We build robot hands and sell them through dealers, mostly to research laboratories with light robot arms.
We need a left five-finger robot hand for dexterous handling; a right hand and a simpler one are to follow and should share its parts.

1. Twenty independently driven axes.
2. Volume: 100 of this hand a year. Works cost at most €8,000, with at most €10,000 for moulds and special tools.
3. Size: at most 240 mm from the arm's flange to the straight middle fingertip. With the hand open, the palm without its thumb stays within 110 mm wide and 60 mm deep, and a finger beyond its knuckle within 22 x 19 mm in section.
4. Mass: at most 1.0 kg.
5. Each outstretched fingertip carries 0.15 kg without time limit, in any attitude, and presses with 6 N for a few seconds.
6. Joints reach 300 degrees a second unloaded.
7. Every bending joint bends at least 80 degrees. Index, middle and ring finger spread at least 15 degrees each way. The thumb's pad meets those of the index and little finger.
8. With the power off, a joint gives way when pushed. After switching on, the hand knows every joint's angle without moving.
9. It fits an ISO 9409-1-25-4-M4 flange, and comes off the arm from the palm side with one hand tool.
10. Supply is 24 V: 60 W with all joints working, and at most 5 A in a short, hard grip. The host link is RS-485.
11. No wires show on the fingers or thumb.
12. Dealers stock few spares. They must be able to replace a failed joint with hand tools and a soldering iron.
13. Use is indoors and dry, at 10 to 35 °C.
14. We are a fine-mechanics workshop. Our finest gear hob is module 0.3, and two fitters do all assembly.

The designer's answer:

**What one joint must deliver**

The worst steady load is a long finger held out sideways on its spread axis. The pad lies 121 mm out, so 0.15 kg needs 1.47 N x 0.121 m = 0.18 N m. The finger weighs about 98 g, centred some 60 mm out, and adds 0.06. Every joint therefore needs about 0.24 N m without end.

For a short press with the pad, the thumb is worst: 6 N at 111 mm, plus its weight, is about 0.71 N m.

**Where twenty motors go**

Motors in the palm with cords to the joints would fit by volume. But a cord to a fingertip crosses several other joints, and a dealer would have to rethread and tension it. A forearm full of motors breaks the 240 mm limit. So each joint carries its own motor.

All twenty joints use one module, 19.6 mm wide, 16.4 deep and 28.8 long. That makes 2,000 a year, which lets the two fitters work in batches and leaves dealers one main spare. It also serves the cost aim and the later hands.

**A drive that fits inside a finger**

A motor and planetary reducer on the joint axis is the obvious choice. With module 0.3 in a 19 mm deep finger, it needs at least three stages. At 2.5 mm each, with a 5.5 mm motor, they take 13 mm. Even in a finger 22 mm wide, the fork arms leave only about 13, so nothing remains for walls, bearings and angle sensor. A worm is short, but does not give way when pushed.

The motor therefore lies beside the joint axis, 12.4 mm away, and five spur stages lead back to it. It is a common 1103 outer-rotor motor, 13.4 x 5.5 mm, wound for 24 V. At 0.12 A it gives 0.012 x 0.12 = 1.44 mN m.

With a gear efficiency of 0.6, the load needs a ratio of at least 0.24 / (0.00144 x 0.6), about 278. At 19,100 rpm, 300 degrees a second allows at most 382. The train has 308:

- 308 x 0.6 x 1.44 mN m = 0.27 N m lasting, and 0.8 at 0.36 A
- 6 x 19,100 / 308 = 372 degrees a second

The last wheel has 47 teeth and a tip diameter of 14.52 mm, which fills the 14.8 mm bore of the module's nose. It is cupped, so one of its two 6 mm ball bearings sits within the teeth. A magnet in the same gear faces a sensor on the joint's board, and so gives the joint's own angle at switch-on.

**Forks that hold a joint from both sides**

Tilting loads are worst at the fold joint under the little finger. The finger's joints limit them to 0.8 N m + 20 N x 58 mm = 1.96 N m. The two ball bearings are only 3.45 mm apart and would see about 570 N each. A fork that also runs on a pivot at the far side spreads this over nearly 10 mm, for about 200 N.

A one-piece fork cannot pass over both the output square and the pivot, so it is split. The drive cheek takes the torque on a 4.4 mm square, filled with retaining compound. The other cheek runs on an acetal bush over an 8 mm hollow pivot. A rib and four M1.6 screws join every fork to its neighbour.

**Wires through the pivots**

Four wires carry 24 V, ground and RS-485 from joint to joint. At each fork, the lead leaves through the pivot's 7 mm bore, makes a 15.5 mm loop in the hollow cheek and runs through the fork's web. A clamp at each end keeps movement away from solder and plug.

There is little room. At the knuckles and the fold I estimate a tightest bend of about 1.1 mm radius, where 1.4 is advisable. The leads' ways there must be eased to 1.4 before release, and a flex test must set how often leads are changed.

**Fingers, thumb and folding palm edge**

Index, middle and ring finger have four joints each: spread, knuckle, middle and end. The knuckle module lies toward the back of the hand. Set in line, on a 4 mm plate that turns it by a quarter, it would put the knuckle 37.4 mm from the spread axis and leave next to no torque in hand. Laid back, the distance is 25 mm, and the finger bends to 110 degrees.

The roots of these three stand 22.5 mm apart, which leaves 2.9 mm between parallel fingers. A finger can spread fully only when its neighbours make way.

The thumb turns, swings and bends twice. Its turntable is held from one side only, so it has its own 15 x 21 x 4 mm bearing. The little finger spreads and bends twice, and its fourth axis folds the palm's edge by 60 degrees to bring it toward the thumb.

**Palm and wrist**

An aluminium frame carries four modules from the front. The thumb's turning module and the main board are screwed to its back. A board below the wrist would put its connectors across the joint where the hand comes off.

The wrist plate stays on the arm. Two cone-pointed screws, reached from the palm side with one key, draw two studs down into it. An off-centre dowel allows only one position.

**Making a hundred**

- Cases, brackets and frame are milled aluminium. Casting tools would consume the allowance, and the gear bores, held to 0.025 mm, would still need milling. Forks are 7075, because the drive socket has only 0.7 mm of wall at its corners; cases are 6061.
- Pinions and the later wheels are hobbed from 16MnCr5 and case-hardened. The lightly loaded first wheel is 42CrMo4, used as sold.
- The three covers are printed in PA12 and painted. Moulds for them would consume the tooling allowance.
- Fingertips are silicone moulded round an aluminium core, in the one simple mould I do buy.

**Assembly and repair**

The gear case is filled from its open side: bushes, output gear, shafts, gear plate, then board. The motor goes in from outside, under a bonded cap. The lid closes the case with two screws. Fork halves slide on from both sides. Finished fingers are screwed to the palm frame. The palm cover, thumb, main board, back cover and wrist plate follow.

For repair, a fork is parted at its screws and the drive cheek stays on its module. Two places are less kind. The thumb's turning module is bonded into the turntable, and one lead in the little finger is soldered at both ends.

**Check against the brief**

1. Twenty axes: met.
2. Volume and cost: not costed; €8,000 a hand and €10,000 for tools must both be checked by pricing before release. The repeated module, common motor and printed covers serve the aim.
3. Size: met with the hand open; folding the palm's edge makes the palm deeper. Length is 216 mm of 240, the palm about 95 x 53 mm of 110 x 60, including the wrist plate, and a finger 19.6 x 16.4 mm of 22 x 19.
4. Mass: met, 880 g of 1,000.
5. Load: 0.27 N m against 0.24, and 0.8 against 0.71. Met by calculation; motor and efficiency figures are estimates, to be tested on samples.
6. Speed: 372 degrees a second by calculation, to be tested.
7. Movement: bending met, at 90 degrees or more against 80. Spread met, at 20 or more against 15, once neighbours make way. Thumb contact is to be tested.
8. Giving way: to be tested. Backward efficiency is roughly 2 - 1/0.6 = 0.33, so the train should turn. The price is that a grip lets go when power fails, as there is no brake. A falling load can hurt someone, so the manual forbids standing or reaching under anything the hand holds. Angle at switch-on: met, by a magnet on each joint's own output.
9. Flange: met, with a 16 mm spigot and four M4 holes on a 25 mm circle. Release: one 2 mm key frees the hand, but the two cables stay on it and must be disconnected at the host. Their ends are open wires, and still need plugs that part by hand.
10. Supply: 20 x 0.125 A x 24 V = 60 W leaves nothing to spare, and the main board's draw comes on top. That board must therefore measure the current of the whole hand, its own included, and outside short grips slow the joints, and ease those that stand and grip, to keep it within 2.5 A. This isn't in the model yet. As 2.5 A x 24 V = 60 W, the limit would then be met, at some cost in speed and in long, hard grips, which is to be tested. The peak, 20 x 0.22 = 4.4 A, leaves 0.6 of the 5 A for the main board, and is met by calculation. RS-485: met.
11. Hidden wires: met, as all leads run inside.
12. Joint replacement: to be tested with a dealer, the thumb's turning joint first. Its bond must be a low-strength one, which the model doesn't specify so far, to be parted with hand tools; the square still carries the torque.
13. Surroundings: closed, greased cases suit a dry room. Heat is to be tested: a motor loses 0.6 W steadily but 5.2 W at peak, so its controller cuts the current back from 80 °C in the winding. Metal that hot burns skin, so the controller must also read the temperature of its own board, which lies in the case, and cut the current back as far as it takes to keep that at 48 °C, which skin bears for minutes. This has still to be built in, and may shorten hard grips. Whether the case is then nowhere hotter, and whether a joint still holds the lasting load of point 5 in a 35 °C room, must be tested too.
14. Workshop: every gear is module 0.3, which the hob limit allows, but has a pressure angle of 25 degrees, where hobs usually cut 20. The workshop must say which its own cuts; for 20, a new hob or new teeth are needed. The two fitters' hours are not costed.

The weakest point is tooth life. I estimate flank pressure near 2,300 MPa at peak torque, where case-hardened teeth bear only about 1,500 without limit, and what wears the teeth is the number of hard grips, not their length. A life test must show how many a module stands before it is changed. If they are too few, the most loaded stages need wider teeth.

design.py (build123d, millimetres) builds the pieces and their assembly, and ends with product, the parts list, where each made piece names the folder of its shop programs. Its other words: bodies: what moves as one, the first standing still; joins: how the copies of a body hold; joints: a tree, each at 0 in the pose drawn; couples: gears, screws, belts and cables; order: each copy with the way it comes from, and how far; show: about six seconds of the product at work; stands: false if it is held, hung or bolted down; mounted: what a wall, door or bench holds; yearly: how many are made in a year; spec: the ratings, loads, sizes and flows of such a product; drives: what moves each axis; tools: tool points with their payload; harnesses: wires and cables with their ends, holds and runs, cut to length; tolerances: datums, sizes and fits that matter, by piece. Part 1 of 3:

FILE: design.py
"""Left five-finger robot hand with 20 axes: twenty like joint modules, joined by split forks."""
import math
from collections import namedtuple

from build123d import *


# Joint module. Z is the joint axis, +Z the driven side, -Z the cable side; +X runs to the base.
WIDTH, DEPTH, BASE = 19.6, 16.4, 20.6
SIDE, NOSE_R = WIDTH / 2, DEPTH / 2
SEAM, NOSE_CABLE, NOSE_DRIVE = -1.5, -4.8, 5.9
SHOULDER_CABLE, SHOULDER_DRIVE, SHOULDER_R = 7.4, 4, 3
EDGE, NOSE_EDGE_ENDS = 0.8, (4.2, 2.8)  # the nose's bevels run out before the shoulders
LEAD_IN, THIN_LEAD_IN, CORNER_R, WIDE_R = 0.3, 0.15, 1.6, 2.1  # inner corners for cutters of 3 and 4
WALL, WAIST, ROOM_START, ROOM_R, WAIST_R = 0.8, 9.6, 7.9, 1.5, 1.1
SCREW_SQUARE = 12.8
KEY, KEY_H, KEY_PLAY = (8.8, 15.2), 0.5, (0.03, 0.2, 0.1)  # one rib between the four screws sets both cheeks, or the module
CASE_SCREWS = [(6.2, 6.3), (6.2, -6.3)]
SMALL_HEAD_D, SMALL_HEAD_H, SMALL_SEAT_D, SMALL_SINK = 2.4, 0.5, 2.6, 0.7
PIVOT_D, PIVOT_PLAY, PIVOT_BORE, PIVOT_LENGTH = 8, 0.03, 7, 1.8
BUSH_D, BUSH_PLAY, BUSH_BORE, BUSH_LENGTH = 9, 0.05, 6.9, 2.1
LEAD_GRIP, LID_CLAMP_AT, LID_CLAMP_W, LID_CLAMP_H = 1.6, (-1.8, -0.4), 1.3, 1.3  # a bridge in the pivot presses the lead to the board
LEAD_HOLES, LEAD_HOLE_D = [(0.9 * (k - 1.5), 2.45) for k in range(4)], 0.4  # the soldered ends are cut to 0.5
BOARD_Z, BOARD_T, BOARD_PLAY = -4, 0.8, 0.1
LID_BOSS_X, SOCKET_Z, PLUG_FLOOR, PLUG_WINDOW, PLUG_WINDOW_Z = 16.2, -5.5, -7.4, (7, 5.6), -5.7
PLATE_SCREWS, PLATE_BOSS, PLATE_PEG_D, PLATE_PLAY = [(18.3, 5.9), (18.3, -5.9)], 1.8, 2.6, 0.02
PLATE_UNDER, PLATE_RELIEF, PLATE_WEB, PLATE_TOP, CHIP_ROOM, CHIP_ROOM_END = BOARD_Z + BOARD_T, 0.15, -2.2, -0.8, 1.5, 2.8
BEARING_BORE, BEARING_D, BEARING_W, BEARING_RACE, COLLAR_D, LIP_D = 6, 10, (2.5, 3), 7.4, 7, 8.8  # MR106 and MR106ZZ
BEARING_Z, BEARING_PRESS = (-0.6, 2.6), 0.012  # the pressed bearing is ordered with 13 to 20 microns of play
BOND_GAP = 0.02  # room for retaining compound at a bearing's ring
BEARING_SEAT, OUTPUT_JOURNAL, POST_D = BEARING_D + BOND_GAP, BEARING_BORE - BOND_GAP, BEARING_BORE - 0.01
MOTOR_AT, MOTOR_D, MOTOR_LENGTH, MOTOR_FACE, MOTOR_PILOT, MOTOR_ROOM = (12.4, 0), 13.4, 5.5, 3.6, 3, 0.2
TERMINALS, TERMINAL_D, TERMINAL_HOLE, TERMINAL_NOTCH = [(9.7, 5.95), (9.7, -5.95)], 1.9, 2.2, 2.6
MOTOR_PINS = [(x + u, y + v) for x, y in TERMINALS for v in (-0.45, 0.45) for u in (-0.45, 0.45)]
MOTOR_PIN_D, MOTOR_PIN_HOLE = 0.25, 0.4
MOTOR_CAP, MOTOR_CAP_T, MOTOR_CAP_PLAY = 14.1, 0.5, 0.2
MAGNET_D, MAGNET_T, MAGNET_SINK, MAGNET_WAY = 3, 4, 0.6, 3.6  # it stands 3.4 clear of the steel that holds it
# The drive sockets are gauged into classes of 0.005, and each square is ground to its class. A socket slides on, and is bonded.
SQUARE, SQUARE_R, SHAFT_CORNER_R = 4.4, 0.55, 0.65
SHAFT_SQUARE, SQUARE_BLANK_D, SHAFT_END = SQUARE - BOND_GAP, 5.9, SIDE - WALL

# Five spur stages, from the motor to the output: 308.4 to 1. face: the wheel's two faces
Stage = namedtuple("Stage", "module pinion wheel shift face")
STAGES = [Stage(0.3, 7, 20, 0.3, (1.7, 2.45)), Stage(0.3, 7, 21, 0.3, (0.6, 1.5)), Stage(0.3, 9, 22, 0.3, (-0.6, 0.4)),
          Stage(0.3, 9, 31, 0.3, (-2.05, -0.8)), Stage(0.3, 11, 47, 0.3, (-0.6, 2.5))]
RATIO = math.prod(stage.wheel / stage.pinion for stage in STAGES)
PRESSURE_ANGLE, BACKLASH, TOPPING = 25, 0.03, 0.15  # the pinions' tips are cut back by TOPPING modules
# Each of the four pinion shafts runs greased in two bronze bushes, pressed into reamed seats.
SHAFT_BUSHES = [("Small bush", 1, 2), ("Small bush", 1, 2), ("Middle bush", 1.5, 2), ("Large bush", 2.5, 3.5)]  # bore, seat
SHAFT_BUSH_LENGTH, SHAFT_BUSH_PRESS, JOURNAL_PLAY, END_PLAY = 1, 0.02, 0.03, 0.1
NECKS = (1.5, 1.5, 2)
WHEEL_BORES, SEAT_PRESS = (2.2, 3, 3, 3.5), (0.025, 0.016, 0.016, 0.018)  # wheels are pressed on the pinions' cut-down teeth
GEAR_CEILING, WHEEL_GAP = 2.7, 0.15

# Fork, in the frame of the module that it straddles.
WEB_INSIDE, WEB_EDGE, WEB_FACE, WEB_FLAT, WEB_ROOT_R = 8.8, 10, 12.8, 1.8, 0.5
CHEEK_GAP, CHEEK_R, NECK, NECK_R = 0.3, 6.5, 11.2, 1.6
TONGUE, TONGUE_ROOT_R = 5.8, 2.5
TONGUE_HEAD_R = 3.6
LAP_X, LAP_Z, LAP_PLAY = -11, 3.5, 0.05
SCOOP_D, SCOOP_OUT, GRIP = 4, 0.45, 1.4  # on the cable side the scoops lie further out, clear of the hollow
LOOP_ROOM_D, CHANNEL_START, PLUG_SLOT = 8.8, -6.2, 5.6
CHEEK_CLAMP_AT, CHEEK_CLAMP_ANGLE, CHEEK_CLAMP_LENGTH = (-5.4, 2), 215, 5
STOP_EAR = (1.5, 5.6)
PITCH = BASE + WEB_FACE

# Threads: pitch, tap drill, clearance hole, counterbore.
Thread = namedtuple("Thread", "d pitch core clear seat")
M16, M2, M25 = Thread(1.6, 0.35, 1.25, 1.8, 3.3), Thread(2, 0.4, 1.6, 2.4, 4.3), Thread(2.5, 0.45, 2.05, 2.9, 5)
M3, M4 = Thread(3, 0.5, 2.5, 3.4, 6), Thread(4, 0.7, 3.3, 4.5, 9)
BASE_TAP, CASE_SCREW_TAP, FRAME_TAP = 3.15, 4.1, 5
SUNK_HEAD_D = 2.24 * M2.d  # ISO 10642

# Links between the modules.
KNUCKLE_FLOOR = 4
KNUCKLE_UPRIGHT, KNUCKLE_CAP_T, WELL, WELL_REACH, WELL_START, PLATE_WINDOW = 2.4, 3, 6.8, 8, 17.6, 6
THUMB_ADAPTER_T, CROSS_PLATE_T, PLATE_BEVEL = 4, 5.6, 1.2
FINGER_MOUNT_H, END_MOUNT_H, TIP_SCREW_X, TIP_SCREW_DROP, TIP_VENT_X, TIP_VENT_D = 5.5, 8.3, 2.6, 1.6, 6.9, 1.4
CORE_TONGUE, CORE_SLOT_R, CORE_SLOT_DEPTH = (9.4, 4, 3.4), (1.1, 2.8), 3.6  # unlike corners: the tip goes in one way only
CORE, CORE_R, CORE_EDGE = (13, 10, 10), 2, 1.5
CORE_FRONT = -NOSE_R + 2 + GRIP
# Fingertip rows: height, half width, palm side, back, fullness.
TIP_ROWS = [(0, 9.7, -8.1, 8.1, 6), (3, 9.6, -8.0, 7.8, 4.5), (7, 9.3, -7.7, 7.4, 3.4), (11, 8.8, -6.7, 6.9, 2.8),
            (14, 7.9, -5.3, 6.2, 2.5), (16.5, 6.5, -3.5, 5.4, 2.3), (18.3, 4.6, -1.6, 4.4, 2.1), (19.3, 2.5, 0, 3.3, 2),
            (19.7, 0.4, 1.4, 2.0, 2)]

ROOT_PITCH, ROOT_Y = 22.5, 4  # the spread axes lie under the cover
ROOTS = {"index": (-ROOT_PITCH, 82.2), "middle": (0, 86), "ring": (ROOT_PITCH, 78)}
SPREAD = {"index": -8.5, "middle": -2, "ring": 5.7, "little": 13.8}
SPREAD_RANGE = {"index": (-30, 20), "middle": (-25, 25), "ring": (-20, 30), "little": (-5, 40)}
# A finger spreads to the end of its range once its neighbours have made way. The palm's edge stops the little finger at -6.
KNUCKLE_RANGE, FLEX_RANGE, FOLD_RANGE, TURN_RANGE, SWING_RANGE = (-10, 110), (-90, 90), (0, 60), (0, 90), (0, 150)
KNUCKLE = WEB_FACE + KNUCKLE_FLOOR + NOSE_R
FOLD_AT, LITTLE_AT = (23, -4, 33.6), (47.2, -1, 60)
THUMB_X, THUMB_Y, THUMB_Z, THUMB_MODULE_Y = -13, -17.8, 28, 15.8
THUMB_TURN, THUMB_SWING, THUMB_FIRST, THUMB_END = 5.5, 32.5, 12, -4
TABLE_D, TABLE_T, TABLE_HUB_D, TABLE_WIRE_R, TABLE_WIRE_D = 25, 3.3, 7.2, 5.25, 3.1
TABLE_BEARING, TABLE_RACE, TABLE_BEARING_Y = (15, 21, 4), 17.2, -0.6  # 6702
KEEPER_D, KEEPER_T, KEEPER_NIP, KEEPER_SLOT, KEEPER_TAP = 16.6, 2, 0.1, 7.4, 4.2
KEEPER_SCREWS = [(-5.8, 0), (5.8, 0)]
STOP_R, STOP_W, STOP_PLAY, STOP_RECESS_D, OVERTRAVEL = 12, 3, 0.2, 28.4, 3
FOOT_T, FOOT_EAR, FOOT_SCREW = 4, 16.5, 13.8
LONG_GRIP, RISER_W, RISER_TOP, RISER_SCREWS_Z, RISER_TAP = 3.4, 5.6, 74, (62, 71), 5
FOLD_UPRIGHT, SMALL_GRIP, EDGE_SCREWS = 3.1, 2.4, [(41.5, 33), (49.5, 33)]
HOOK_RADII, HOOK_Z, HOOK_ROOT, HOOK_TIP, FOLD_PIN_AT = (8, 13.8, 18.3), (21.6, 23.5), 5.2, 15, (32.2, -0.3)
FOLD_WELL_Y, FOLD_WINDOW, FOLD_WINDOW_AT = (-5, 0, 6.6), (5.2, 7.2), (-3, 37.6)

# Palm. Outlines are corners (x, z, radius), seen from the front.
PALM_BASE = 5
FRAME_FRONT, FRAME_WEB, FRAME_BACK, PALM_BACK, FRAME_WALL = -3, 14.3, 20, 30.5, 2.5
PALM_LOWER = [(-37.6, 52, 150), (-36, 30, 60), (-27.5, PALM_BASE, 7), (33.8, PALM_BASE, 8), (49, 19.4, 3.2)]
PALM_RIGHT = 35
PALM_CREST = [(PALM_RIGHT, 88.4, 4.5), (23.5, 87, 30), (15, 88.3, 12), (5.5, 94.3, 8), (-7.8, 94.8, 8),
              (-15, 91, 12), (-22, 90.6, 30), (-34.4, 92, 4.5)]
FRAME_CREST = [(PALM_RIGHT, 83.8, 3), (22, 86, 20), (9, 86, 3.2), (4, 96.5, 2), (-4, 96.5, 2), (-8.5, 89, 3.2),
               (-22, 89, 20), (-34.7, 87, 2)]  # behind the fingers
PALM_PROFILE = [(0, -11.5), (20, -13), (38, -12.6), (60, -10.6), (84, -13), (100, -12.4)]  # z, y of the palm's face
RELIEF, RELIEF_Y, RELIEF_DRAFT, RELIEF_R = [(-45, 86), (-45, 12.5), (-14, 18), (-9.5, 35)], -7.6, 36, 3
HEEL_AT, HEEL_SIZE, HEEL_RISE, FOLD_SHOULDER_Y = (22, 17), (15, 9), 1.4, -10.8
PALM_EDGE_R, OPENING_EDGE_R, PALM_INSIDE, RECESS_D = 3, 1.2, -6.2, 26.6
WINDOW_X, WINDOW_Z, WINDOW_R = 14.2, (23.5, 44.3), 2.5
WALL_TOP, BAY_FLOOR, POCKET_R = 81, 47.5, 3.2
PALM_SCREWS = [(-30.5, 41), (0.5, 43.3), (-22, 10.5), (15.5, 10.5)]
PALM_SCREW_SEAT, PALM_BOSS_D, INSERT_D, INSERT_LENGTH, THUMB_BAY_W = 4.2, 7, 3, 3, 22
BACK_SCREWS = [(-31.5, 31), (1, 9), (21, 17.5), (0, 90)]
COVER_WALL, COVER_GRIP, BACK_EDGE_R = 1.5, 2, 1.4
MAIN_AT, MAIN_SIZE, MAIN_T, MAIN_RELIEF, MAIN_HOLE_D = (0, 69), (66, 24), 1.2, 3.4, 2.2
MAIN_HOLES = [(-29.5, 8.5), (29.5, 8.5), (0, 0)]
SOCKET_X = {name: -28.8 + 8 * k for k, name in enumerate(("index", "thumb", "thumb turn", "middle", "little", "ring"))}
DATA_SOCKET_X, POWER_SOCKET_X, SOCKET_SET_BACK = 19.5, 28.2, 3.15
POWER_AT, POWER_SLOPE, POWER_D, POWER_BOOT = (39.2, 5.5, 10.1), 43.5, 4.2, 8.5
DATA_AT, DATA_SLOPE, DATA_D, DATA_BOOT = (36, 14.5, 7.2), 20, 5, 6.5
BOOT_D, BOOT_DEPTH = 6, 3.5
INLET_BAY = [(24.5, 7.5, POCKET_R), (33.2, 7.5, 6), (44, 17.7, POCKET_R), (24.5, 17.7, POCKET_R)]
INLET_FLOOR, INLET_DEPTH = 2.2, 6.5
EDGE_OUTLINE = [(36.1, 19.9, 3), (47.6, 19.9, 3), (57.7, 35, 26), (58.1, 68.5, 1), (49.5, 71.6, 20), (42.5, 75.4, 3), (36.6, 75.4, 1)]
EDGE_FRONT, EDGE_BACK, EDGE_OPENING, EDGE_STEP, EDGE_PLAY = -13.9, 14, 56.5, 44.5, 0.5
WRIST_AT, WRIST_SIZE, WRIST_R, WRIST_SCREW_X, WRIST_HOLE_X, WRIST_SCREW_Z = (5.4, 7.5), (49, 53), 5, 15.7, 8.3, 2.3
FLANGE_CIRCLE, FLANGE_PILOT, FLANGE_PIN, FLANGE_REACH = 25, 15.99, (4, 8), 3.5  # ISO 9409-1-25-4-M4: spigot 16 h7
STUD_D, STUD_NECK, STUD_PLAY, STUD_Z, STUD_TAP = 9, 6, 0.03, (0.1, 1.3, 7), 6  # end, start of the cone, seat in the frame
WRIST_SINK, WRIST_NOTCH, LOCK_LENGTH, LOCK_POINT, LOCK_THREAD = 3.2, 4.7, 20, 0.5, 10
DOWEL, DOWEL_PRESS, WRIST_DOWEL_X = (3, 6), 0.01, 5

UP = (Align.CENTER, Align.CENTER, Align.MIN)
RIGHT, BACK, UPWARD, LEFT, FORE, DOWN = (1, 0, 0), (0, 1, 0), (0, 0, 1), (-1, 0, 0), (0, -1, 0), (0, 0, -1)


# ---------------------------------------------------------------- sketches and features

def level(z):
    return Plane.XY.offset(z)


def front(y):
    """A plane at depth y whose sketch axes are x and z; its normal points to the viewer."""
    return Plane.XZ.offset(-y)


def outline(corners):
    """A polygon whose corners (u, v, radius) are rounded; a corner without a radius stays sharp."""
    ends = []
    for k, corner in enumerate(corners):
        here, radius = Vector(corner[:2]), (*corner, 0)[2]
        back, on = ((Vector(corners[i % len(corners)][:2]) - here).normalized() for i in (k - 1, k + 1))
        half = math.radians(back.get_angle(on)) / 2
        run = radius / math.tan(half)
        crown = here + (back + on).normalized() * (radius / math.sin(half) - radius) if radius else None
        ends.append((here + back * run, crown, here + on * run))
    with BuildSketch(mode=Mode.PRIVATE) as sketch:
        with BuildLine():
            for (start, crown, end), following in zip(ends, ends[1:] + ends[:1]):
                if crown is not None:
                    ThreePointArc(start, crown, end)
                Line(end, following[0])
        make_face()
    face = sketch.face()
    return face if face.normal_at().Z > 0 else -face


def mirrored(corners):
    """Corners above the X axis, followed by their mirror images."""
    return corners + [(c[0], -c[1], *c[2:]) for c in reversed(corners)]


def symmetric(corners):
    """Corners right of the Y axis, followed by their mirror images."""
    return corners + [(-c[0], *c[1:]) for c in reversed(corners)]


def span(u0, u1, v0, v1, radius=0):
    return outline([(u0, v0, radius), (u1, v0, radius), (u1, v1, radius), (u0, v1, radius)])


def centred(size, radius=0, at=(0, 0)):
    return span(at[0] - size[0] / 2, at[0] + size[0] / 2, at[1] - size[1] / 2, at[1] + size[1] / 2, radius)


def discs(d, *centres):
    with BuildSketch(mode=Mode.PRIVATE) as sketch:
        with Locations(*(centres or [(0, 0)])):
            Circle(d / 2)
    return sketch.sketch


def bevelled(width, depth, edge=EDGE):
    u, v = width / 2, depth / 2
    return outline(mirrored([(u, v - edge), (u - edge, v), (edge - u, v), (-u, v - edge)]))


def prism(sketch, low, high, plane=Plane.XY):
    """The sketch, extruded between two offsets of a plane."""
    with BuildPart(mode=Mode.PRIVATE) as solid:
        extrude(plane.offset(low) * sketch, high - low, dir=plane.z_dir)
    return solid.part


def slab(sketch, y0, y1):
    """A sketch in x and z, extruded between two depths."""
    return prism(sketch, -y1, -y0, Plane.XZ)


def turned(profile):
    """A solid of revolution about Z from (diameter, z) corners."""
    with BuildPart(mode=Mode.PRIVATE) as solid:
        revolve(Plane.XZ * outline([(d / 2, z) for d, z in profile]), Axis.Z)
    return solid.part


def core_depth(thread, depth):
    return round(depth + 1.6 * thread.pitch, 1)


def tapped(thread, depth):
    """A blind tapped hole that goes down from z = 0."""
    floor = -core_depth(thread, depth)
    return turned([(0, 0), (thread.d, 0), (thread.d, -depth), (thread.core, -depth), (thread.core, floor), (0, floor)])


def seat(d, top, floor, lead=LEAD_IN):
    """A round seat with a lead-in at its mouth."""
    return turned([(0, top), (d + 2 * lead, top), (d, top + math.copysign(lead, floor - top)), (d, floor), (0, floor)])


def mouth(part, z):
    """The edges of the largest opening in the face at z."""
    faces = part.faces().filter_by(Plane.XY).filter_by(lambda face: abs(face.center().Z - z) < 0.01)
    return max((wire for face in faces for wire in face.inner_wires()), key=lambda wire: wire.length).edges()


PATTERN = [(u * SCREW_SQUARE / 2, v * SCREW_SQUARE / 2) for v in (-1, 1) for u in (-1, 1)]
CABLE_PAIR, DRIVE_PAIR = PATTERN[:2], PATTERN[2:]
CABLE_SCOOPS = [(y + math.copysign(SCOOP_OUT, y), z) for y, z in CABLE_PAIR]


def shifted(points, u, v):
    return [(p[0] + u, p[1] + v) for p in points]


KEY_DEPTH = KEY_H + KEY_PLAY[2]


def key(origin, across, out):
    """The rib on a mating face; across: the way of its close-fitting width."""
    return prism(centred(KEY, CORNER_R), 0, KEY_H, Plane(origin, across, out))


def keyway(origin, across, out, play=KEY_PLAY, radius=CORNER_R):
    return prism(centred((KEY[0] + play[0], KEY[1] + play[1]), radius), -KEY_DEPTH, 0, Plane(origin, across, out))


# ---------------------------------------------------------------- gear train

def polar(radius, angle):
    return radius * math.cos(math.radians(angle)), radius * math.sin(math.radians(angle))


def centre_distance(stage):
    return stage.module * (stage.pinion + stage.wheel) / 2


def pinion_tip(stage):
    return stage.module * (stage.pinion + 2 * (1 + stage.shift - TOPPING))


def wheel_tip(stage):
    return stage.module * (stage.wheel + 2 - 2 * stage.shift)


def bearing_of(a, b):
    return math.degrees(math.atan2(b[1] - a[1], b[0] - a[0]))


def shaft_places(third_angle=-34.5, second_angle=57.5):
    """Centres of motor, first to fourth shaft and output, from the centre distances."""
    to_first, to_second, to_third, to_fourth, to_output = map(centre_distance, STAGES)
    fourth = (to_output, 0)
    third = shifted([polar(to_fourth, third_angle)], *fourth)[0]
    second = shifted([polar(to_third, second_angle)], *third)[0]
    across = math.dist(MOTOR_AT, second)
    opening = math.degrees(math.acos((to_first**2 + across**2 - to_second**2) / (2 * to_first * across)))
    first = shifted([polar(to_first, bearing_of(MOTOR_AT, second) + opening)], *MOTOR_AT)[0]
    return [MOTOR_AT, first, second, third, fourth, (0, 0)]


SHAFTS, OUTPUT = shaft_places(), STAGES[-1]
SHAFT_BUSH_Z = (PLATE_UNDER + PLATE_RELIEF, MOTOR_FACE - SHAFT_BUSH_LENGTH)
LOW_END, LOW_SHOULDER = SHAFT_BUSH_Z[0] + END_PLAY, SHAFT_BUSH_Z[0] + SHAFT_BUSH_LENGTH
TOP_SHOULDER, TOP_END = SHAFT_BUSH_Z[1] - END_PLAY, MOTOR_FACE - END_PLAY
JOURNALS = [bore - JOURNAL_PLAY for _, bore, _ in SHAFT_BUSHES]
SEATS, TIPS = [bore + press for bore, press in zip(WHEEL_BORES, SEAT_PRESS)], [pinion_tip(stage) for stage in STAGES[1:]]
# Pinion shafts between their journals: (diameter, upper end) of necks, teeth and wheel seat.
PINION_BODIES = [
    [(NECKS[0], STAGES[1].face[0] - END_PLAY), (TIPS[0], STAGES[0].face[0]), (SEATS[0], TOP_SHOULDER)],
    [(NECKS[1], STAGES[2].face[0] - END_PLAY), (TIPS[1], STAGES[1].face[0]), (SEATS[1], STAGES[1].face[1]), (NECKS[1], TOP_SHOULDER)],
    [(TIPS[2], STAGES[2].face[0]), (SEATS[2], STAGES[2].face[1]), (NECKS[2], TOP_SHOULDER)],
    [(SEATS[3], STAGES[3].face[1]), (TIPS[3], TOP_SHOULDER)],
]
PINION_STEPS = {k: [(journal, LOW_SHOULDER), *body, (journal, TOP_END)] for k, (journal, body) in enumerate(zip(JOURNALS, PINION_BODIES), 1)}


def teeth(module, count, shift):
    """An involute gear with a tooth on +X."""
    # The hob's root fillets and slight undercut are left out
    angle, pitch_r = math.radians(PRESSURE_ANGLE), module * count / 2
    base, root = pitch_r * math.cos(angle), pitch_r - module * (1.25 - shift)
    tip = pitch_r + module * (1 + shift - TOPPING * (shift > 0))
    thickness = module * (math.pi / 2 + 2 * shift * math.tan(angle)) - BACKLASH

    def half(radius):
        roll = math.acos(min(base / radius, 1))
        return math.degrees(thickness / (2 * pitch_r) + math.tan(angle) - angle - math.tan(roll) + roll)

    low, step = max(base, root), 360 / count
    flank = [low, (low + tip) / 2, tip]
    with BuildLine(mode=Mode.PRIVATE) as tooth:
        for side in (-1, 1):
            ThreePointArc(*(polar(r, side * half(r)) for r in flank))
            if low > root:
                Line(polar(root, side * half(low)), polar(low, side * half(low)))
        Line(polar(tip, -half(tip)), polar(tip, half(tip)))
        Line(polar(root, half(low)), polar(root, step - half(low)))
    return Face(Wire([edge.rotate(Axis.Z, k * step) for k in range(count) for edge in tooth.edges()]))


def mesh_angles(output):
    """How the motor and the four shafts stand when the output gear stands at that angle."""
    angles = [output]
    for k in reversed(range(len(STAGES))):
        stage, line = STAGES[k], bearing_of(SHAFTS[k + 1], SHAFTS[k])
        angles.insert(0, (line + 180 + 180 / stage.pinion + (line - angles[0]) * stage.wheel / stage.pinion) % 360)
    return angles


def pinion_profile(number):
    """The turned blank of a pinion shaft as (diameter, z) corners, and the ends of its teeth."""
    z, steps, corners, toothed, lead = LOW_END, PINION_STEPS[number], [], [], 0.1
    sizes = [0, *(d for d, _ in steps), 0]
    for (d, top), below, above in zip(steps, sizes, sizes[2:]):
        fits = d in JOURNALS + SEATS
        corners += [(d - 2 * lead, z), (d, z + lead)] if fits and below < d else [(d, z)]
        corners += [(d, top - lead), (d - 2 * lead, top)] if fits and above < d else [(d, top)]
        toothed += [z, top] * (d in TIPS + SEATS)
        z = top
    return [(0, corners[0][1]), *corners, (0, z)], (toothed[0], toothed[-1])


def pinion_shaft(number):
    """Hobbed right through; the full teeth are the shoulder that the wheel is pressed against."""
    stage, (profile, toothed) = STAGES[number], pinion_profile(number)
    with BuildPart() as shaft:
        add(turned(profile))
        with BuildSketch(level(toothed[0])):
            Circle(pinion_tip(stage))
            add(teeth(stage.module, stage.pinion, stage.shift), mode=Mode.SUBTRACT)
        extrude(amount=toothed[1] - toothed[0], mode=Mode.SUBTRACT)
    return shaft.part


def wheel(number):
    stage = STAGES[number - 1]
    with BuildPart() as gear:
        add(prism(teeth(stage.module, stage.wheel, -stage.shift), *stage.face))
        add(prism(discs(WHEEL_BORES[number - 1]), *stage.face), mode=Mode.SUBTRACT)
    return gear.part


def make_first_pinion():
    return pinion_shaft(1)


def make_second_pinion():
    return pinion_shaft(2)


def make_third_pinion():
    return pinion_shaft(3)


def make_fourth_pinion():
    return pinion_shaft(4)


def make_first_wheel():
    return wheel(1)


def make_second_wheel():
    return wheel(2)


def make_third_wheel():
    return wheel(3)


def make_fourth_wheel():
    return wheel(4)


SQUARE_START, CUP_D, CUP_SHOULDER = NOSE_DRIVE + CHEEK_GAP, BEARING_D - BEARING_PRESS, BEARING_Z[0] + BEARING_W[0]
SOCKET_DEPTH, MAGNET_SEAT, CUP_FLOOR = SHAFT_END - SQUARE_START, MAGNET_D + 0.05, CUP_SHOULDER + END_PLAY


def output_blank(journal=OUTPUT_JOURNAL):
    """The outside of the output gear's turned blank as (diameter, z) corners."""
    (low, high), tip = OUTPUT.face, wheel_tip(OUTPUT)
    return [(0, low), (tip, low), (tip, high), (COLLAR_D, high), (COLLAR_D, BEARING_Z[1]), (journal, BEARING_Z[1]),
            (journal, SQUARE_START - THIN_LEAD_IN), (SQUARE_BLANK_D, SQUARE_START), (SQUARE_BLANK_D, SHAFT_END), (0, SHAFT_END)]


def make_output_gear():
    """Cupped: the inner bearing lies within its teeth, on the gear plate's post."""
    with BuildPart() as gear:
        add(turned(output_blank()))
        for section, ends in ((teeth(OUTPUT.module, OUTPUT.wheel, -OUTPUT.shift), OUTPUT.face),
                              (centred([SHAFT_SQUARE] * 2, SHAFT_CORNER_R), (SQUARE_START, SHAFT_END))):
            add(prism(discs(DEPTH), *ends), mode=Mode.SUBTRACT)
            add(prism(section, *ends))
        chamfer(gear.edges().group_by(Axis.Z)[-1], LEAD_IN)
        add(seat(CUP_D, OUTPUT.face[0], CUP_SHOULDER), mode=Mode.SUBTRACT)
        add(prism(discs(LIP_D), CUP_SHOULDER, CUP_FLOOR), mode=Mode.SUBTRACT)
        add(prism(discs(MAGNET_SEAT), CUP_FLOOR, CUP_FLOOR + MAGNET_SINK), mode=Mode.SUBTRACT)
    return gear.part


# ---------------------------------------------------------------- module case

def case_outline():
    with BuildSketch(mode=Mode.PRIVATE) as sketch:
        Circle(NOSE_R)
        add(span(0, BASE, -NOSE_R, NOSE_R))
    return sketch.sketch


def body_outline(shoulder):
    return outline(mirrored([(BASE, NOSE_R), (shoulder, NOSE_R, SHOULDER_R)]))


INSIDE, INSIDE_END = NOSE_R - WALL, BASE - WALL
BASE_FACE = ((BASE, 0, 0), BACK, RIGHT)


def room(inset=0.0, corners=((INSIDE_END, INSIDE, ROOM_R),)):
    """The inside of the case: round in the nose, square in the body, with a waist between the case screws."""
    with BuildSketch(mode=Mode.PRIVATE) as sketch:
        Circle(INSIDE)
        add(outline(mirrored([*corners, (ROOM_START, INSIDE, ROOM_R - 0.05), (ROOM_START, WAIST / 2, WAIST_R), (0, WAIST / 2)])))
        fillet([v for v in sketch.vertices() if abs(math.hypot(v.X, v.Y) - INSIDE) < 1e-4 and v.X > 0], WAIST_R)
        if inset:
            offset(amount=-inset)
    return sketch.sketch


def plate_outline(inset=0.0, end=INSIDE_END):
    with BuildSketch(mode=Mode.PRIVATE) as sketch:
        Circle(INSIDE - inset)
        add(outline(mirrored([(end, INSIDE - inset, ROOM_R), (0, INSIDE - inset)])))
    return sketch.sketch


def nose_bevel(z, end):
    """What the bevel takes off the nose's face at z, with a conical run-out at each end."""
    with BuildPart(mode=Mode.PRIVATE) as waste:
        add(turned([(DEPTH, -EDGE), (DEPTH, 0), (DEPTH - 2 * EDGE, 0)]))
        add(prism(span(0, DEPTH, -DEPTH, DEPTH), -SIDE, SIDE), mode=Mode.SUBTRACT)
        for y in (-NOSE_R, NOSE_R):
            add(prism(outline([(y, -EDGE), (y, 0), (y - math.copysign(EDGE, y), 0)]), 0, end, Plane.YZ))
            add(Pos(end, y) * turned([(0, -EDGE), (2 * EDGE, 0), (0, 0)]))
    return Plane((0, 0, z), RIGHT, (0, 0, z)).location * waste.part


def rim(part, z, end_x):
    """The outer edges of the side face at z, but for the one on the mating end."""
    face = part.faces().filter_by(Plane.XY).sort_by(lambda f: abs(f.center().Z - z))[0]
    return [e for e in face.outer_wire().edges() if abs(e.center().X - end_x) > 0.01]


def make_gear_case():
    """A partition carries the outer bearing and the bushes; the gears lie under it, and the motor goes in above it."""
    x, y = (size - PLATE_BOSS for size in PLATE_SCREWS[0])
    with BuildPart() as case:
        add(prism(case_outline(), SEAM, NOSE_DRIVE))
        add(prism(body_outline(SHOULDER_DRIVE), NOSE_DRIVE, SIDE))
        chamfer(rim(case.part, SIDE, BASE), EDGE)
        add(nose_bevel(NOSE_DRIVE, NOSE_EDGE_ENDS[1]), mode=Mode.SUBTRACT)
        add(key(*BASE_FACE))
        split(bisect_by=level(SEAM), keep=Keep.TOP)
        add(prism(room(corners=[(INSIDE_END, y, WAIST_R), (x, y, PLATE_BOSS), (x, INSIDE, WAIST_R)]), SEAM, GEAR_CEILING), mode=Mode.SUBTRACT)
        add(prism(discs(wheel_tip(STAGES[2]) + 2 * WHEEL_GAP, SHAFTS[3]), SEAM, GEAR_CEILING), mode=Mode.SUBTRACT)
        chamfer(mouth(case.part, SEAM), THIN_LEAD_IN)
        add(seat(BEARING_SEAT, GEAR_CEILING, BEARING_Z[1] + BEARING_W[1]), mode=Mode.SUBTRACT)
        add(prism(discs(LIP_D), SEAM, NOSE_DRIVE), mode=Mode.SUBTRACT)
        for at, d in zip(SHAFTS, (MOTOR_PILOT, *(d for _, _, d in SHAFT_BUSHES))):
            add(prism(discs(d, at), GEAR_CEILING, MOTOR_FACE), mode=Mode.SUBTRACT)
        add(prism(discs(MOTOR_D + 2 * MOTOR_ROOM, MOTOR_AT), MOTOR_FACE, SIDE), mode=Mode.SUBTRACT)
        add(prism(discs(TERMINAL_HOLE, *TERMINALS), GEAR_CEILING, SIDE), mode=Mode.SUBTRACT)
        add(prism(centred([MOTOR_CAP + MOTOR_CAP_PLAY] * 2, WIDE_R, MOTOR_AT), SIDE - MOTOR_CAP_T, SIDE), mode=Mode.SUBTRACT)
        add(prism(discs(PLATE_PEG_D, PLATE_SCREWS[0]), SEAM, PLATE_TOP + END_PLAY), mode=Mode.SUBTRACT)
        with Locations(*[Pos(*at, SEAM) * Rot(180, 0, 0) for at in CASE_SCREWS + PLATE_SCREWS]):
            add(tapped(M16, CASE_SCREW_TAP), mode=Mode.SUBTRACT)
        with Locations(Plane.YZ.offset(BASE)), Locations(*DRIVE_PAIR):
            add(tapped(M16, BASE_TAP), mode=Mode.SUBTRACT)
    return case.part


def make_motor_cap():
    with BuildPart() as cap:
        add(prism(centred((MOTOR_CAP, MOTOR_CAP), WIDE_R), 0, MOTOR_CAP_T))
    return cap.part


PIVOT_END, LID_FLOOR, LID_CLAMP_FLOOR = NOSE_CABLE - PIVOT_LENGTH, BOARD_Z - BOARD_PLAY, BOARD_Z - LID_CLAMP_H


def pivot_opening():
    """The pivot's bore, less the bridge of the lead's clamp. The lead's plug passes it, and an iron reaches its pads."""
    x, y = LID_CLAMP_AT
    with BuildSketch(mode=Mode.PRIVATE) as sketch:
        Circle(PIVOT_BORE / 2)
        add(span(-PIVOT_BORE, x + LEAD_GRIP / 2 + 0.6, y - LID_CLAMP_W / 2, y + LID_CLAMP_W / 2, 0.6), mode=Mode.SUBTRACT)
        fillet(sketch.vertices().sort_by(Axis.X)[:2], LEAD_GRIP / 2)
    return sketch.sketch


def make_case_lid():
    bay = mirrored([(INSIDE_END, WAIST / 2, CORNER_R), (LID_BOSS_X, WAIST / 2), (LID_BOSS_X, INSIDE, CORNER_R), (SHOULDER_CABLE + WALL, INSIDE, 2)])
    with BuildPart() as lid:
        add(prism(case_outline(), NOSE_CABLE, SEAM))
        add(prism(body_outline(SHOULDER_CABLE), -SIDE, NOSE_CABLE))
        chamfer(rim(lid.part, -SIDE, BASE), EDGE)
        add(prism(discs(PIVOT_D - PIVOT_PLAY), PIVOT_END, NOSE_CABLE))
        chamfer(lid.edges().filter_by_position(Axis.Z, PIVOT_END - 0.01, PIVOT_END + 0.01), THIN_LEAD_IN)
        add(nose_bevel(NOSE_CABLE, NOSE_EDGE_ENDS[0]), mode=Mode.SUBTRACT)
        add(key(*BASE_FACE))
        split(bisect_by=level(SEAM), keep=Keep.BOTTOM)
        add(prism(plate_outline(), PLATE_UNDER, SEAM), mode=Mode.SUBTRACT)
        chamfer(mouth(lid.part, SEAM), LEAD_IN)
        add(prism(room(), LID_FLOOR, SEAM), mode=Mode.SUBTRACT)
        add(prism(pivot_opening(), PIVOT_END, SEAM), mode=Mode.SUBTRACT)
        with BuildSketch(level(LID_CLAMP_FLOOR)), Locations(LID_CLAMP_AT):
            SlotCenterToCenter(LID_CLAMP_W + 1, LEAD_GRIP, rotation=90)
        extrude(amount=LEAD_GRIP, mode=Mode.SUBTRACT)
        add(prism(outline(bay), WALL - SIDE, SEAM), mode=Mode.SUBTRACT)
        add(prism(discs(SMALL_SEAT_D, *PLATE_SCREWS), BOARD_Z - SMALL_SINK, SEAM), mode=Mode.SUBTRACT)
        add(prism(span(BASE - 2, BASE + KEY_H, -PLUG_SLOT / 2, PLUG_SLOT / 2), PLUG_FLOOR, SEAM), mode=Mode.SUBTRACT)
        add(prism(span(BASE, BASE + KEY_H, -PLUG_SLOT / 2, PLUG_SLOT / 2), -SIDE, SEAM), mode=Mode.SUBTRACT)
        add(prism(discs(M16.clear, *CASE_SCREWS), NOSE_CABLE, PLATE_UNDER), mode=Mode.SUBTRACT)
        add(prism(discs(SMALL_SEAT_D, *CASE_SCREWS), NOSE_CABLE, NOSE_CABLE + SMALL_SINK), mode=Mode.SUBTRACT)
        with Locations(Plane.YZ.offset(BASE)), Locations(*CABLE_PAIR):
            add(tapped(M16, BASE_TAP), mode=Mode.SUBTRACT)
    return lid.part


BUSH_END, BUSH_OUTSIDE = NOSE_CABLE - BUSH_LENGTH, BUSH_D - BUSH_PLAY
BUSH_PROFILE = [(0, BUSH_END), (BUSH_OUTSIDE - 2 * LEAD_IN, BUSH_END), (BUSH_OUTSIDE, BUSH_END + LEAD_IN),
                (BUSH_OUTSIDE, NOSE_CABLE), (0, NOSE_CABLE)]


def make_pivot_bush():
    """Caps the hollow pivot: the cable cheek runs on it, and its lip keeps the lead off the metal."""
    with BuildPart() as bush:
        add(turned(BUSH_PROFILE))
        with Locations(level(NOSE_CABLE)):
            CounterBoreHole(BUSH_BORE / 2, PIVOT_D / 2, PIVOT_LENGTH)
    return bush.part


POST_SHOULDER, POST_END, WHEEL_ROOM_D = BEARING_Z[0] - END_PLAY / 2, CUP_SHOULDER - END_PLAY, wheel_tip(STAGES[3]) + 2 * WHEEL_GAP


def chip_room():
    with BuildSketch(mode=Mode.PRIVATE) as sketch:
        Circle(INSIDE - WALL)
        add(span(CHIP_ROOM_END, BASE, -NOSE_R, NOSE_R), mode=Mode.SUBTRACT)
        fillet(sketch.vertices().group_by(Axis.X)[-1], CORNER_R)
    return sketch.sketch


def make_gear_plate():
    """Shuts the gear room. Its round nose pilots in case and lid, a peg clocks it, and the board is screwed to its back."""
    with BuildPart() as plate:
        add(prism(plate_outline(PLATE_PLAY / 2, INSIDE_END - END_PLAY), PLATE_UNDER, SEAM))
        add(prism(discs(2 * INSIDE - PLATE_PLAY), SEAM, PLATE_TOP))
        add(prism(discs(PLATE_PEG_D - PLATE_PLAY, PLATE_SCREWS[0]), SEAM, PLATE_TOP))
        add(prism(discs(COLLAR_D), PLATE_TOP, POST_SHOULDER))
        add(prism(discs(POST_D), POST_SHOULDER, POST_END))
        chamfer(plate.edges().group_by(Axis.Z)[-1], LEAD_IN)
        with BuildSketch(level(PLATE_WEB)):
            add(discs(WHEEL_ROOM_D, SHAFTS[4]))
            x, y = (size - PLATE_BOSS for size in PLATE_SCREWS[0])
            add(outline(mirrored([(BASE, y), (x, y, PLATE_BOSS), (x, NOSE_R), (TERMINALS[0][0], NOSE_R)])))
        extrude(amount=PLATE_TOP - PLATE_WEB, mode=Mode.SUBTRACT)
        for places, width in ((CASE_SCREWS, 2 * WAIST_R), (TERMINALS, TERMINAL_NOTCH)):
            with BuildSketch(level(PLATE_UNDER)), Locations(*[(x, y + math.copysign(1, y)) for x, y in places]):
                SlotCenterToCenter(2, width, rotation=90)
            extrude(amount=SEAM - PLATE_UNDER, mode=Mode.SUBTRACT)
        add(prism(chip_room(), PLATE_UNDER, PLATE_UNDER + CHIP_ROOM), mode=Mode.SUBTRACT)
        relief = [(BASE, y), (x, y, PLATE_BOSS), (x, NOSE_R), (TERMINALS[0][0], NOSE_R), (TERMINALS[0][0], y), (0, y)]
        add(prism(outline(mirrored(relief)), PLATE_UNDER, PLATE_UNDER + PLATE_RELIEF), mode=Mode.SUBTRACT)
        for at, d in zip(SHAFTS[1:], (*(d for _, _, d in SHAFT_BUSHES), MAGNET_WAY)):
            add(prism(discs(d, at), PLATE_UNDER, POST_END), mode=Mode.SUBTRACT)
        add(prism(discs(M16.clear, *PLATE_SCREWS), PLATE_UNDER, PLATE_TOP), mode=Mode.SUBTRACT)
    return plate.part


def make_joint_board():
    with BuildPart() as board:
        extrude(room(BOARD_PLAY), BOARD_T, dir=(0, 0, 1))
        for d, places in ((MOTOR_PIN_HOLE, MOTOR_PINS), (LEAD_HOLE_D, LEAD_HOLES), (M16.clear, PLATE_SCREWS)):
            add(prism(discs(d, *places), 0, BOARD_T), mode=Mode.SUBTRACT)
    return board.part


# ---------------------------------------------------------------- forks and links

def web_at(y):
    """X of the web's bevelled inner face, which lets the module swing 100 degrees each way."""
    return -WEB_INSIDE - (WEB_EDGE - WEB_INSIDE) * (y - WEB_FLAT) / (NOSE_R - WEB_FLAT)


WEB_CORNERS = [(-WEB_EDGE, NOSE_R), (-WEB_FACE, NOSE_R)]


def fork_room(face):
    """What a cheek leaves free for the module, from its inner face on; blended into the web."""
    with BuildPart(mode=Mode.PRIVATE) as free:
        add(prism(outline(mirrored([(-WEB_INSIDE, WEB_FLAT), (web_at(DEPTH), DEPTH), (DEPTH, DEPTH)])), -abs(face), abs(face)))
        fillet([edge for edge in free.edges().filter_by(Plane.XY) if edge.center().X < -NOSE_R], WEB_ROOT_R)
    return free.part


WEB_BACK = ((-WEB_FACE, 0, 0), BACK, LEFT)


def cheek_outline(head_r, neck, root_r, stop=None):
    """A round head on a neck. stop: the angle at which an ear lands on the module's shoulder."""
    with BuildSketch(mode=Mode.PRIVATE) as sketch:
        Circle(head_r)
        add(outline(mirrored([(0, neck / 2), (web_at(neck / 2), neck / 2, root_r), *WEB_CORNERS])))
        fillet([v for v in sketch.vertices() if abs(math.hypot(v.X, v.Y) - head_r) < 1e-4 and v.X < 0], 2 * NECK_R)
        if stop:
            add(Rot(0, 0, stop) * outline([(0, 0), polar(head_r, -10), (SHOULDER_CABLE, STOP_EAR[0], 3), (SHOULDER_CABLE, STOP_EAR[1], 1), polar(head_r, 75)]))
    return sketch.sketch


def make_drive_cheek():
    with BuildPart() as cheek:
        add(prism(cheek_outline(TONGUE_HEAD_R, TONGUE, TONGUE_ROOT_R), LAP_Z, SIDE))
        chamfer(rim(cheek.part, SIDE, -WEB_FACE), EDGE)
        add(fork_room(SQUARE_START), mode=Mode.SUBTRACT)
        add(prism(span(-WEB_FACE, LAP_X, -NOSE_R, NOSE_R), SEAM, LAP_Z))
        add(prism(centred((SQUARE, SQUARE), SQUARE_R), SQUARE_START, SQUARE_START + SOCKET_DEPTH), mode=Mode.SUBTRACT)
        chamfer(mouth(cheek.part, SQUARE_START), THIN_LEAD_IN)
        add(keyway(*WEB_BACK), mode=Mode.SUBTRACT)
        add(prism(discs(SCOOP_D, *DRIVE_PAIR), GRIP - WEB_FACE, 0, Plane.YZ), mode=Mode.SUBTRACT)
        add(prism(discs(M16.clear, *DRIVE_PAIR), -WEB_FACE, 0, Plane.YZ), mode=Mode.SUBTRACT)
    return cheek.part


def make_cable_cheek(stop=None):
    """Hollow: the lead's loop winds and unwinds in it, and leaves by a slot that grips it."""
    inner_face = NOSE_CABLE - CHEEK_GAP
    channel = mirrored([(CHANNEL_START, PLUG_SLOT / 2, CORNER_R), (-WEB_FACE, PLUG_SLOT / 2)])
    with BuildPart() as cheek:
        add(prism(cheek_outline(CHEEK_R, NECK, NECK_R, stop), -SIDE, LAP_Z - LAP_PLAY))
        chamfer(rim(cheek.part, -SIDE, -WEB_FACE), EDGE)
        if stop:
            add(prism(span(-CHEEK_R, CHEEK_R, CABLE_SCOOPS[1][0], DEPTH), CABLE_SCOOPS[1][1], inner_face), mode=Mode.SUBTRACT)
        add(fork_room(inner_face), mode=Mode.SUBTRACT)
        add(prism(span(-WEB_FACE, LAP_X + LAP_PLAY, -NOSE_R, NOSE_R), SEAM - LAP_PLAY, LAP_Z), mode=Mode.SUBTRACT)
        add(seat(BUSH_D, inner_face, BUSH_END - END_PLAY, THIN_LEAD_IN), mode=Mode.SUBTRACT)
        add(prism(discs(LOOP_ROOM_D), WALL - SIDE, inner_face), mode=Mode.SUBTRACT)
        add(prism(outline(channel), WALL - SIDE, LAP_Z), mode=Mode.SUBTRACT)
        with BuildSketch(level(WALL - SIDE)), Locations(CHEEK_CLAMP_AT):
            SlotCenterToCenter(CHEEK_CLAMP_LENGTH, LEAD_GRIP, rotation=CHEEK_CLAMP_ANGLE)
        extrude(amount=SIDE - WALL + inner_face, mode=Mode.SUBTRACT)
        add(keyway(*WEB_BACK), mode=Mode.SUBTRACT)
        add(prism(discs(SCOOP_D, *CABLE_SCOOPS), GRIP - WEB_FACE, NOSE_R, Plane.YZ), mode=Mode.SUBTRACT)
        add(prism(discs(M16.clear, *CABLE_PAIR), -WEB_FACE, 0, Plane.YZ), mode=Mode.SUBTRACT)
    return cheek.part


def make_stop_cheek():
    return make_cable_cheek(SPREAD_RANGE["little"][1] + OVERTRAVEL)


KNUCKLE_UNDER, KNUCKLE_REAR = -NOSE_R - KNUCKLE_FLOOR, BASE + KNUCKLE_UPRIGHT
KNUCKLE_FLARE, KNUCKLE_FLARE_R = SIDE - NOSE_R, 3
KNUCKLE_KEYWAY = ((1, 1), 2.6)  # only clears the rib: the floor sets the module


def knuckle_outline():
    half = [(NOSE_R, KNUCKLE_UNDER), (NOSE_R, -NOSE_R - KNUCKLE_FLARE, KNUCKLE_FLARE_R), (SIDE, -NOSE_R), (SIDE, NOSE_R - EDGE), (SIDE - EDGE, NOSE_R)]
    return outline(symmetric(half))


def knuckle_well():
    """The way for the lead, from the floor's channel up to the module's socket."""
    floor, edge = KNUCKLE_UNDER + WALL, WELL / 2
    return outline([(edge, floor, CORNER_R), (edge, edge, 3), (-WELL_REACH, edge, CORNER_R), (-WELL_REACH, -edge, CORNER_R),
                    (-edge, -edge, 1), (-edge, floor, CORNER_R)])

def make_knuckle_bracket():
    """Lays the knuckle module on the spread fork. Origin on the knuckle axis, axes as the finger's."""
    nose = ROOT_Y - SIDE
    free = [(nose, -NOSE_R - KNUCKLE_FLARE), (nose + KNUCKLE_FLARE, -NOSE_R), (BASE, -NOSE_R), (BASE, NOSE_R), (nose, NOSE_R)]
    with BuildPart() as bracket:
        add(slab(knuckle_outline(), nose, KNUCKLE_REAR))
        add(prism(outline(free), -SIDE, SIDE, Plane.YZ), mode=Mode.SUBTRACT)
        add(key((0, ROOT_Y, KNUCKLE_UNDER), RIGHT, DOWN))
        add(keyway((0, BASE, 0), UPWARD, FORE, *KNUCKLE_KEYWAY), mode=Mode.SUBTRACT)
        for end, floor in ((ROOT_Y + SIDE - WALL, KNUCKLE_UNDER - KEY_H), (BASE - 0.2, KNUCKLE_UNDER + WALL)):
            add(prism(span(-PLUG_SLOT / 2, PLUG_SLOT / 2, ROOT_Y + 2, end, 2.1), floor, -NOSE_R), mode=Mode.SUBTRACT)
        add(slab(knuckle_well(), WELL_START, KNUCKLE_REAR), mode=Mode.SUBTRACT)
        add(prism(discs(M16.d, *shifted(PATTERN, 0, ROOT_Y)), KNUCKLE_UNDER, -NOSE_R), mode=Mode.SUBTRACT)
        add(slab(discs(M16.clear, *PATTERN), BASE, KNUCKLE_REAR), mode=Mode.SUBTRACT)
    return bracket.part


def make_knuckle_cap():
    back = KNUCKLE_REAR + KNUCKLE_CAP_T
    with BuildPart() as cap:
        add(slab(knuckle_outline(), KNUCKLE_REAR, back))
        chamfer(cap.edges().group_by(Axis.Y)[-1], LEAD_IN)
        add(slab(knuckle_well(), KNUCKLE_REAR, back - WALL), mode=Mode.SUBTRACT)
        add(slab(discs(M16.clear, *PATTERN), KNUCKLE_REAR, back), mode=Mode.SUBTRACT)
        for x, z in PATTERN:
            pocket = span(x - 1.7, x + 1.7, z - 1.7, z + 1.7 + (4 if z > 0 else 0), 1.6)
            add(slab(pocket, BASE + LONG_GRIP, back), mode=Mode.SUBTRACT)
    return cap.part


def quarter_turn_plate(thickness, bevel, hole_d, on_module):
    """Wide along Y at z = 0 and along X at its top; the lead passes from the -Y side to the +X side."""
    edge, half = SIDE - WALL - bevel / 2, PLATE_WINDOW / 2
    window = [(-half, -edge, CORNER_R), (-half, half, half), (edge, half, CORNER_R), (edge, -half, CORNER_R),
              (half, -half, 2), (half, -edge, CORNER_R)]
    with BuildPart() as plate:
        add(prism(bevelled(WIDTH, WIDTH, 2 * bevel + 0.2), 0, thickness))
        for side in (-1, 1):
            add(slab(outline([(side * SIDE, 0), (side * SIDE, bevel), (side * (SIDE - bevel), 0)]), -SIDE, SIDE), mode=Mode.SUBTRACT)
            corner = [(side * SIDE, thickness), (side * SIDE, thickness - bevel), (side * (SIDE - bevel), thickness)]
            add(prism(outline(corner), -SIDE, SIDE, Plane.YZ), mode=Mode.SUBTRACT)
        add(key((0, 0, thickness), BACK, UPWARD))
        add((keyway if on_module else key)((0, 0, 0), RIGHT, DOWN), mode=Mode.SUBTRACT if on_module else Mode.ADD)
        add(prism(outline(window), -KEY_H, thickness + KEY_H), mode=Mode.SUBTRACT)
        add(prism(discs(hole_d, *PATTERN), 0, thickness), mode=Mode.SUBTRACT)
    return plate.part


def make_thumb_adapter():
    return quarter_turn_plate(THUMB_ADAPTER_T, PLATE_BEVEL, M16.clear, on_module=True)


def make_cross_plate():
    return quarter_turn_plate(CROSS_PLATE_T, PLATE_BEVEL, M16.d, on_module=False)


TABLE_FACE = THUMB_Y + WEB_FACE
TABLE_SEAT = TABLE_BEARING_Y - TABLE_FACE
TABLE_BACK, TABLE_END = TABLE_SEAT + TABLE_BEARING[2] - KEEPER_NIP, THUMB_MODULE_Y - SQUARE_START - TABLE_FACE - 2 * END_PLAY
TABLE_JOURNAL, TABLE_HOUSING = TABLE_BEARING[0] - BOND_GAP, TABLE_BEARING[1] + BOND_GAP
STOP_FLOOR = FRAME_FRONT - STOP_PLAY - TABLE_FACE
TABLE_KEY_BLANK = math.ceil(math.hypot(*KEY))
TABLE_PROFILE = [(0, -KEY_H), (TABLE_KEY_BLANK, -KEY_H), (TABLE_KEY_BLANK, 0), (TABLE_D - 2 * LEAD_IN, 0),
                 (TABLE_D, LEAD_IN), (TABLE_D, TABLE_T - LEAD_IN), (TABLE_D - 2 * LEAD_IN, TABLE_T),
                 (KEEPER_D, TABLE_T), (KEEPER_D, TABLE_SEAT), (TABLE_JOURNAL, TABLE_SEAT),
                 (TABLE_JOURNAL, TABLE_BACK - LEAD_IN), (TABLE_JOURNAL - 2 * LEAD_IN, TABLE_BACK),
                 (TABLE_HUB_D, TABLE_BACK), (TABLE_HUB_D, TABLE_END), (0, TABLE_END)]


def stop_notch():
    """The way of the frame's stop lug in the turntable's rim: its ends keep a hand from winding up the thumb's lead."""
    ends, width = (180 - TURN_RANGE[1] - OVERTRAVEL, 180 - TURN_RANGE[0] + OVERTRAVEL), STOP_W + 2 * STOP_PLAY
    with BuildSketch(mode=Mode.PRIVATE) as sketch:
        add(outline([(0, 0), *(polar(TABLE_D, end) for end in ends)]))
        Circle(STOP_R - width / 2, mode=Mode.SUBTRACT)
        for end in ends:
            with Locations(polar(STOP_R + 1, end)):
                SlotCenterToCenter(2, width, rotation=end)
    return sketch.sketch


def make_thumb_turntable():
    """The fork stands on z = 0; the hub takes the square of the module in the palm."""
    with BuildPart() as table:
        add(turned(TABLE_PROFILE))
        split(bisect_by=Plane.XY, keep=Keep.TOP)
        add(key((0, 0, 0), RIGHT, DOWN))
        add(prism(centred((SQUARE, SQUARE), SQUARE_R), TABLE_END - SOCKET_DEPTH, TABLE_END), mode=Mode.SUBTRACT)
        chamfer(mouth(table.part, TABLE_END), THIN_LEAD_IN)
        add(prism(discs(M16.d, *PATTERN), 0, TABLE_T), mode=Mode.SUBTRACT)
        add(prism(discs(TABLE_WIRE_D, (0, TABLE_WIRE_R)), -KEY_H, TABLE_BACK), mode=Mode.SUBTRACT)
        add(prism(stop_notch(), STOP_FLOOR, TABLE_T), mode=Mode.SUBTRACT)
        with Locations(level(TABLE_BACK)), Locations(*KEEPER_SCREWS):
            add(tapped(M16, KEEPER_TAP), mode=Mode.SUBTRACT)
    return table.part


def make_turntable_keeper():
    """Clamps the bearing's inner ring to the turntable; its slot passes hub and lead."""
    with BuildPart() as keeper:
        with BuildSketch() as plate:
            Circle(KEEPER_D / 2)
            with Locations((0, KEEPER_D / 2)):
                SlotCenterToCenter(KEEPER_D, KEEPER_SLOT, rotation=90, mode=Mode.SUBTRACT)
            fillet(plate.vertices().group_by(Axis.Y)[-1], EDGE)
        extrude(amount=KEEPER_T)
        with Locations(level(KEEPER_T)), Locations(*KEEPER_SCREWS):
            CounterBoreHole(M16.clear / 2, SMALL_SEAT_D / 2, SMALL_SINK)
    return keeper.part


FOOT_SCREWS = [(BASE + FOOT_T / 2, y) for y in (-FOOT_SCREW, FOOT_SCREW)]


def make_thumb_foot():
    """Holds the thumb's turning module to the back of the frame; in that module's frame."""
    face = THUMB_MODULE_Y - FRAME_BACK
    half = [(NOSE_R, SIDE - EDGE, 1), (NOSE_R, face, WIDE_R), (FOOT_EAR, face), (FOOT_EAR, -SIDE)]
    with BuildPart() as foot:
        add(prism(outline(symmetric(half)), BASE, BASE + FOOT_T, Plane.YZ))
        add(prism(centred(PLUG_WINDOW, WIDE_R, (0, PLUG_WINDOW_Z)), BASE, BASE + FOOT_T, Plane.YZ), mode=Mode.SUBTRACT)
        add(keyway((BASE, 0, 0), BACK, LEFT), mode=Mode.SUBTRACT)
        add(prism(discs(M16.clear, *PATTERN), BASE, BASE + FOOT_T, Plane.YZ), mode=Mode.SUBTRACT)
        add(prism(discs(SMALL_SEAT_D, *PATTERN), BASE + SMALL_GRIP, BASE + FOOT_T, Plane.YZ), mode=Mode.SUBTRACT)
        add(prism(discs(M2.clear, *FOOT_SCREWS), -SIDE, face), mode=Mode.SUBTRACT)
    return foot.part


RISER_SCREWS = [(side * ROOT_PITCH / 2, z) for side in (-1, 1) for z in RISER_SCREWS_Z]


def make_finger_bar():
    """A stepped shelf for the three spread modules."""
    with BuildPart() as bar:
        with BuildSketch(front(FRAME_WEB)):
            for x, z in ROOTS.values():
                reach = ROOT_PITCH + NOSE_R
                add(span(max(x - ROOT_PITCH / 2, -reach), min(x + ROOT_PITCH / 2, reach), z - BASE - LONG_GRIP, z - BASE))
            for x, z in (ROOTS["index"], ROOTS["ring"]):
                add(span((x - RISER_W) / 2, (x + RISER_W) / 2, z - BASE - LONG_GRIP, RISER_TOP))
        extrude(amount=FRAME_WEB - ROOT_Y + SIDE - EDGE)
        for x, z in ROOTS.values():
            shelf = z - BASE - LONG_GRIP, z - BASE
            add(keyway((x, ROOT_Y, z - BASE), RIGHT, UPWARD), mode=Mode.SUBTRACT)
            add(prism(discs(M16.clear, *shifted(PATTERN, x, ROOT_Y)), *shelf), mode=Mode.SUBTRACT)
            add(prism(centred(PLUG_WINDOW, WIDE_R, (x, ROOT_Y - PLUG_WINDOW_Z)), *shelf), mode=Mode.SUBTRACT)
        with Locations(*[Pos(x, FRAME_WEB, z) * Rot(-90, 0, 0) for x, z in RISER_SCREWS]):
            add(tapped(M25, RISER_TAP), mode=Mode.SUBTRACT)
    return bar.part


FOLD_FACE, FOLD_SHELF, FOLD_WALL_END = FOLD_AT[0] + WEB_FACE, LITTLE_AT[2] - BASE, EDGE_SCREWS[0][1] - 2.5


def fold_hook():
    """Swings under the fold module, and lands on a pin in the frame just past the range."""
    (tip, inner, outer), pin = HOOK_RADII, shifted([FOLD_PIN_AT], -FOLD_AT[0], -FOLD_AT[1])[0]
    face = bearing_of((0, 0), pin) + math.degrees(math.asin(DOWEL[0] / 2 / math.hypot(*pin))) + FOLD_RANGE[1] + OVERTRAVEL
    with BuildSketch(mode=Mode.PRIVATE) as sketch:
        Circle(outer)
        Circle(inner, mode=Mode.SUBTRACT)
        add(outline([(0, 0), (WEB_FACE + FOLD_UPRIGHT, NOSE_R / 2), (WEB_FACE + FOLD_UPRIGHT, BASE), polar(BASE, face + HOOK_TIP)]), mode=Mode.INTERSECT)
        add(outline([(*polar(tip, face), EDGE), polar(inner + 1, face), polar(inner + 1, face + HOOK_TIP), (*polar(tip, face + HOOK_TIP), EDGE)]))
        fillet(sketch.vertices().sort_by_distance(polar(inner, face))[0], WIDE_R)
        add(span(WEB_FACE / 2, WEB_FACE + FOLD_UPRIGHT, inner - 1, EDGE_BACK - COVER_WALL - FOLD_AT[1]))
    return Pos(*FOLD_AT[:2]) * sketch.sketch
